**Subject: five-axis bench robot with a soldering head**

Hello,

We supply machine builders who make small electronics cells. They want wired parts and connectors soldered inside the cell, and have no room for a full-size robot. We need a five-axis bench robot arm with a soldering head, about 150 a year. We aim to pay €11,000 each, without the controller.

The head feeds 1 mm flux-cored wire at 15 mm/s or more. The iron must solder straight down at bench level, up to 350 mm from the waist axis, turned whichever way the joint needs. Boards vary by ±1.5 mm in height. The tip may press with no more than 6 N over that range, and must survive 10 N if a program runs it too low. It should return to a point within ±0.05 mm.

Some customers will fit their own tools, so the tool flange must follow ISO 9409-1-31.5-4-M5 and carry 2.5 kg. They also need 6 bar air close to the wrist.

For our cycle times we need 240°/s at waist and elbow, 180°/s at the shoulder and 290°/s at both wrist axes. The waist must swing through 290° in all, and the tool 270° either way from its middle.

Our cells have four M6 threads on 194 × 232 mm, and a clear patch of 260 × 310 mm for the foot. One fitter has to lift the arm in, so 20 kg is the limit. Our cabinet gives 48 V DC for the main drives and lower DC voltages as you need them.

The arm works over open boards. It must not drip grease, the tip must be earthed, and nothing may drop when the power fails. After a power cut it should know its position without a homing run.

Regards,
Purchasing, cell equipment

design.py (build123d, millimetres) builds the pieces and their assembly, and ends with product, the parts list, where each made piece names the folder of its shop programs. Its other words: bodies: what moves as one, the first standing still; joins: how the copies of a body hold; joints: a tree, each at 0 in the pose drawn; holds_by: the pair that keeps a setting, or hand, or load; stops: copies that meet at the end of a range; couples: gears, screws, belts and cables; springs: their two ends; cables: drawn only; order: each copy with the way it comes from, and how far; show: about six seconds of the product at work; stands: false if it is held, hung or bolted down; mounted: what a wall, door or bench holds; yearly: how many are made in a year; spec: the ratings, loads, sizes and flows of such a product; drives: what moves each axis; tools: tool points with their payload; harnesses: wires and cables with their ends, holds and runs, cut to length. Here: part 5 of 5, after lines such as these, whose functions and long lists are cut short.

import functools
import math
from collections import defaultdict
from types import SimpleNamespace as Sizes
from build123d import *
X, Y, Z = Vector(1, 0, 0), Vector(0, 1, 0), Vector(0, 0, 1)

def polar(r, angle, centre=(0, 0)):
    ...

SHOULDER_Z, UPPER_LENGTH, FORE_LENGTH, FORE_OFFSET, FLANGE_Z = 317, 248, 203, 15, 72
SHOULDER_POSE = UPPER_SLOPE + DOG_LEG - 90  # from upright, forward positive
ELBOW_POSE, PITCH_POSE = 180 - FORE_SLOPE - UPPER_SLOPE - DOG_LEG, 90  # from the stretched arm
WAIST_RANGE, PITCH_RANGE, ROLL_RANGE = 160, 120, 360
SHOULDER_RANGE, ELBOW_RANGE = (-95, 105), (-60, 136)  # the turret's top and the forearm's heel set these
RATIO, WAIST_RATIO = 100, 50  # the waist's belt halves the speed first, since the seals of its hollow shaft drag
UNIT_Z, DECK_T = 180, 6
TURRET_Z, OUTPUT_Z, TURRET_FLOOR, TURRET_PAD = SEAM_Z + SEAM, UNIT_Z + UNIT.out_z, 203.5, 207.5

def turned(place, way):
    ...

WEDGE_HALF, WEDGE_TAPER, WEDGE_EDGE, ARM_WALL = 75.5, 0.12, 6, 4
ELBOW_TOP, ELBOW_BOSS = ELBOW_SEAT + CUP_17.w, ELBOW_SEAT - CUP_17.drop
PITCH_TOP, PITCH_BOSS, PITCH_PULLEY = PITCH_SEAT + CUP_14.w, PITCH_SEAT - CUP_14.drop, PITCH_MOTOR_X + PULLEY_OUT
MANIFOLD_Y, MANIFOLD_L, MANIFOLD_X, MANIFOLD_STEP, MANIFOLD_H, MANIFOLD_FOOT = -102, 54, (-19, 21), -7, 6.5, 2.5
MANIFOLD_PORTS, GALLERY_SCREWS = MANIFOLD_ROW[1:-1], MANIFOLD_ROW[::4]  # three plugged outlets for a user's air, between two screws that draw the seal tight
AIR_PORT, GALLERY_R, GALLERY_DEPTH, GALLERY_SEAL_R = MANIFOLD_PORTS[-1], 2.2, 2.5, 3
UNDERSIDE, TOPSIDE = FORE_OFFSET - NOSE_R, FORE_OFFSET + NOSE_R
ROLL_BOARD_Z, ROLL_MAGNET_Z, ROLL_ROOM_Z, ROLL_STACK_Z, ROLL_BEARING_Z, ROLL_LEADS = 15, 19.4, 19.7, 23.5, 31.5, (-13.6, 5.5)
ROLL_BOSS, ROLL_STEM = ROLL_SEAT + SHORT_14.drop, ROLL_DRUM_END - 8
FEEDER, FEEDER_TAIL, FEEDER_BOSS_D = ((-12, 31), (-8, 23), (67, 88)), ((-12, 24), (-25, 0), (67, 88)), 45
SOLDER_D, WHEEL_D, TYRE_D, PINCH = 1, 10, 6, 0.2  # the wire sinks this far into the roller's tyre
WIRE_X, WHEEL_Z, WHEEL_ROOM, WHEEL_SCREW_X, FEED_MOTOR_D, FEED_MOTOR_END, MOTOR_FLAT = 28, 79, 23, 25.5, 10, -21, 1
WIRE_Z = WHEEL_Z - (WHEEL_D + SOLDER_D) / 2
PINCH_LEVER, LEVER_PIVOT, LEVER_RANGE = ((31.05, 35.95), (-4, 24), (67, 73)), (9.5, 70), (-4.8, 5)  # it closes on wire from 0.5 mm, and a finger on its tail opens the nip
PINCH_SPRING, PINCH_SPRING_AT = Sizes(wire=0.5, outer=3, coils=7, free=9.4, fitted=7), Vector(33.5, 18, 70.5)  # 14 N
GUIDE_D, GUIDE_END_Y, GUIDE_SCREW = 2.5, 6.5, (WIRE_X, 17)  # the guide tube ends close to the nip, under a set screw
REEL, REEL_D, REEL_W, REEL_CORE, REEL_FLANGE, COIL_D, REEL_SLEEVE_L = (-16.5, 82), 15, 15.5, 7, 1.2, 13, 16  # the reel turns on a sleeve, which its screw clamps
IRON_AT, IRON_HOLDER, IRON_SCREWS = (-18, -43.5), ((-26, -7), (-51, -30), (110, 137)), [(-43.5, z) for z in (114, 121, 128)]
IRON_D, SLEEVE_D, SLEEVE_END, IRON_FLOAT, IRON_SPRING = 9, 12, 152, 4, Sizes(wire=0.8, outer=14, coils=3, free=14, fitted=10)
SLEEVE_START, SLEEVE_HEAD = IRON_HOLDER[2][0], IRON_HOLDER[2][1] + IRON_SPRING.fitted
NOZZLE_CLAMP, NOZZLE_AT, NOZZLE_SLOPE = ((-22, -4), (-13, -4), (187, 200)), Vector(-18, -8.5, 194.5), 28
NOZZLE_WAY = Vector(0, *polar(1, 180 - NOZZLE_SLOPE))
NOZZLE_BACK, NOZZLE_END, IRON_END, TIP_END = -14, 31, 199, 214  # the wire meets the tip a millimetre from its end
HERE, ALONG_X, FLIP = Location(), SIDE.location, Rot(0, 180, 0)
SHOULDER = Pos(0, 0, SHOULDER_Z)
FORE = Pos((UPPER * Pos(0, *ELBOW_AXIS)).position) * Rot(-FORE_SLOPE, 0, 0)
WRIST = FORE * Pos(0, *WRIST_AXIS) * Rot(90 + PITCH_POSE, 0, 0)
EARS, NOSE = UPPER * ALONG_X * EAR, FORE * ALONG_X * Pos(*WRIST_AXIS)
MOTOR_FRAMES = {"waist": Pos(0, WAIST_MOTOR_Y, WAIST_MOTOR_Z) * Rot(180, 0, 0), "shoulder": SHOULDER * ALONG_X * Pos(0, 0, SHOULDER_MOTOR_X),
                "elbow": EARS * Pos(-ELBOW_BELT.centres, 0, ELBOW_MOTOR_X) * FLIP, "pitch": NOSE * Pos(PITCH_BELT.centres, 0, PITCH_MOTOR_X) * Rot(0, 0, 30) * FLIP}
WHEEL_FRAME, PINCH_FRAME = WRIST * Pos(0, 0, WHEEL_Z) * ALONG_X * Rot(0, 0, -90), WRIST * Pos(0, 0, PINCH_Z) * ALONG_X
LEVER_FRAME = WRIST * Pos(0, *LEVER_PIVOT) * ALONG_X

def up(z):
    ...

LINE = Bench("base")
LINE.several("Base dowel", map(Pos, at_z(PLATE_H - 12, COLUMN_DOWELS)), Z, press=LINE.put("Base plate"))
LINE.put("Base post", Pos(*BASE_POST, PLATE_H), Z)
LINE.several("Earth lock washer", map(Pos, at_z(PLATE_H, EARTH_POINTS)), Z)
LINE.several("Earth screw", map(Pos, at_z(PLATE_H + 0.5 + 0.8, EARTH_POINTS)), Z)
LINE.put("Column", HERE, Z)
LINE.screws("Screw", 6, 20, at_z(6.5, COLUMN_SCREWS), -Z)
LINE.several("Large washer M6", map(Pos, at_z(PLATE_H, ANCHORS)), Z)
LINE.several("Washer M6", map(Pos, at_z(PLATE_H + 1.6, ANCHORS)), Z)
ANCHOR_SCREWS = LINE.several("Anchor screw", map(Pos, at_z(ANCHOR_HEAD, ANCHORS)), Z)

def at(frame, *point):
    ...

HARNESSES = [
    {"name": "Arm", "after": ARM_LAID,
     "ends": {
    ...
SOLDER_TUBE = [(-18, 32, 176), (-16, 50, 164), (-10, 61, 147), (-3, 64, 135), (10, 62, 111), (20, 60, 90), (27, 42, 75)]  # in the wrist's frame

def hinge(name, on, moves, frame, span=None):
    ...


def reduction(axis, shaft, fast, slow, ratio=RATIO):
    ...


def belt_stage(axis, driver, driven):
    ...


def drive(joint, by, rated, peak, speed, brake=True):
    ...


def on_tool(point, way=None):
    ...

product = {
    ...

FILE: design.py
    "joints": [
        hinge("waist", "base", "turret", up(OUTPUT_Z), [-WAIST_RANGE, WAIST_RANGE]),
        hinge("shoulder", "turret", "upper arm", SHOULDER * ALONG_X, [a - SHOULDER_POSE for a in SHOULDER_RANGE]),
        hinge("elbow", "upper arm", "forearm", EARS, [a - ELBOW_POSE for a in ELBOW_RANGE]),
        hinge("pitch", "forearm", "wrist", NOSE, [-PITCH_RANGE - PITCH_POSE, PITCH_RANGE - PITCH_POSE]),
        hinge("roll", "wrist", "tool", WRIST * up(ROLL_STEM), [-ROLL_RANGE, ROLL_RANGE]),
        hinge("feed", "tool", "feed", WHEEL_FRAME),
        {**hinge("pinch lever", "tool", "pinch lever", LEVER_FRAME * up(PINCH_SPRING_AT.X), list(LEVER_RANGE)), "holds_by": "load"},
        hinge("pinch roller", "pinch lever", "pinch roller", PINCH_FRAME),
        {"name": "iron float", "type": "slide", "on": "tool", "moves": "iron", "at": at(WRIST, *IRON_AT, IRON_SCREWS[1][1]), "axis": turned(WRIST, -Z), "range": [0, IRON_FLOAT], "holds_by": "load"},
        hinge("waist input", "base", "waist input", up(UNIT_Z)),
        hinge("elbow input", "upper arm", "elbow input", EARS * up(ELBOW_TOP)),
        hinge("pitch input", "forearm", "pitch input", NOSE * up(PITCH_TOP)),
        *[hinge(axis + " rotor", body, axis + " rotor", MOTOR_FRAMES[axis]) for axis, body in zip(MOTOR_FRAMES, ("base", "turret", "upper arm", "forearm"))],
        hinge("roll rotor", "wrist", "roll rotor", WRIST * up(ROLL_STACK_Z)),
    ],
    "stops": [
        {"joint": "iron float", "at": 0, "between": ["Iron sleeve-1", "Button screw M2.5x6-1"]},
        {"joint": "iron float", "at": IRON_FLOAT, "between": ["Iron sleeve-1", "Button screw M2.5x6-3"]},
        {"joint": "pinch lever", "at": LEVER_RANGE[0], "between": ["Pinch tyre-1", "Feed wheel-1"]},
        {"joint": "pinch lever", "at": LEVER_RANGE[1], "between": ["Pinch lever-1", "Feeder lid-1"]},
    ],
    "springs": [
        {"copy": "Iron spring-1", "from": on_tool((*IRON_AT, IRON_HOLDER[2][1])), "to": ["iron", at(WRIST, *IRON_AT, SLEEVE_HEAD)]},
        {"copy": "Pinch spring-1", "from": on_tool(PINCH_SPRING_AT + Z * PINCH_SPRING.fitted), "to": ["pinch lever", at(WRIST, PINCH_SPRING_AT)]},
    ],
    "couples": [
        reduction("waist", "input", "Waist reducer input-1", "Waist reducer output-1", WAIST_RATIO),
        *[reduction(axis.lower(), shaft, axis + " wave generator-1", axis + " flexspline-1") for axis, shaft in (("Shoulder", "rotor"), ("Elbow", "input"), ("Pitch", "input"), ("Roll", "rotor"))],
        belt_stage("waist", "Waist motor pulley-1", "Waist pulley-1"),
        belt_stage("elbow", "Small pulley-1", "Plain pulley-1"),
        belt_stage("pitch", "Small pulley-2", "Plain pulley-2"),
    ],

    "drives": [  # motor torque x ratio x 0.7; at the waist (0.5 x 2 x 0.97 - 0.41 of seal drag) x 50 x 0.9; the peaks are the drivers' limits, and lie under the reducers'
        drive("waist", ["Large stator-1", "Large rotor-1"], 25, 70, 270),
        drive("shoulder", ["Large stator-2", "Large rotor-2"], 35, 98, 202),
        drive("elbow", ["Elbow stator-1", "Elbow rotor-1"], 14, 39, 270),
        drive("pitch", ["Pitch stator-1", "Pitch rotor-1"], 7, 19, 324),
        drive("roll", ["Roll stator-1", "Roll rotor-1"], 4, 12, 324, False),
        drive("feed", ["Feed motor-1", "Feed motor shaft-1"], 0.1, 0.15, 240, False),
    ],
    "tools": [{"on": "Tool flange-1", "at": (WRIST * up(FLANGE_Z)).position, "payload_kg": 2.5}],
    "harnesses": HARNESSES,
    "cables": [  # the PTFE guide tube, and the solder from the reel into it; the solder inside tube and nozzle is left undrawn
        {"d": GUIDE_D, "finish": "white plastic", "through": [on_tool(NOZZLE_AT + NOZZLE_WAY * NOZZLE_BACK, -NOZZLE_WAY), *map(on_tool, SOLDER_TUBE),
                                                              *[on_tool((WIRE_X, y, WIRE_Z), -Y) for y in (FEEDER[1][1], GUIDE_END_Y)]]},
        {"d": SOLDER_D, "finish": "stainless steel", "through": [on_tool((WIRE_X, *polar(COIL_D / 2, 255, REEL))), *[on_tool((WIRE_X, y, WIRE_Z), Y) for y in (FEEDER[1][0], GUIDE_END_Y)]]}],
    "order": LINE.steps,
    "show": [
        {"move": {"waist": -35, "shoulder": 85, "elbow": -20, "pitch": -27, "roll": 45}, "seconds": 1.6},
        {"move": {"shoulder": 101, "elbow": -25, "pitch": -38}, "seconds": 0.6},
        {"move": {"feed": 120, "iron float": 1}, "seconds": 0.5},
        {"move": {"waist": 35, "shoulder": 85, "elbow": -20, "pitch": -27, "roll": -45, "iron float": 0}, "seconds": 1},
        {"move": {"shoulder": 101, "elbow": -25, "pitch": -38, "feed": 240}, "seconds": 0.7},
        {"move": {"waist": 0, "shoulder": 0, "elbow": 0, "pitch": 0, "roll": 0}, "seconds": 1.6},
    ],
    "spec": {
        "grams": 17000,
        "volts": 48,
        "mates": [["Tool flange-1", "PCD 31.5"]],
        "loads": [{"on": "Tool flange-1", "newtons": 25, "way": -Z}, {"on": "Iron tip-1", "newtons": 10, "way": turned(WRIST, -Z)}, {"in": "Manifold-1", "bar": 6}],
        "flows": [{"of": "air", "bar": 6, "bore": 1.5, "in": at(FORE, AIR_PORT[0], MANIFOLD_Y + AIR_PORT[1], UNDERSIDE + ARM_WALL + 13),  # from the end of the Arm harness's hose
                   "out": at(FORE, MANIFOLD_PORTS[0][0], MANIFOLD_Y + MANIFOLD_PORTS[0][1], UNDERSIDE - GALLERY_DEPTH / 2)}],
    },
    "stands": False,
    "mounted": ["Base plate-1", *ANCHOR_SCREWS],
}
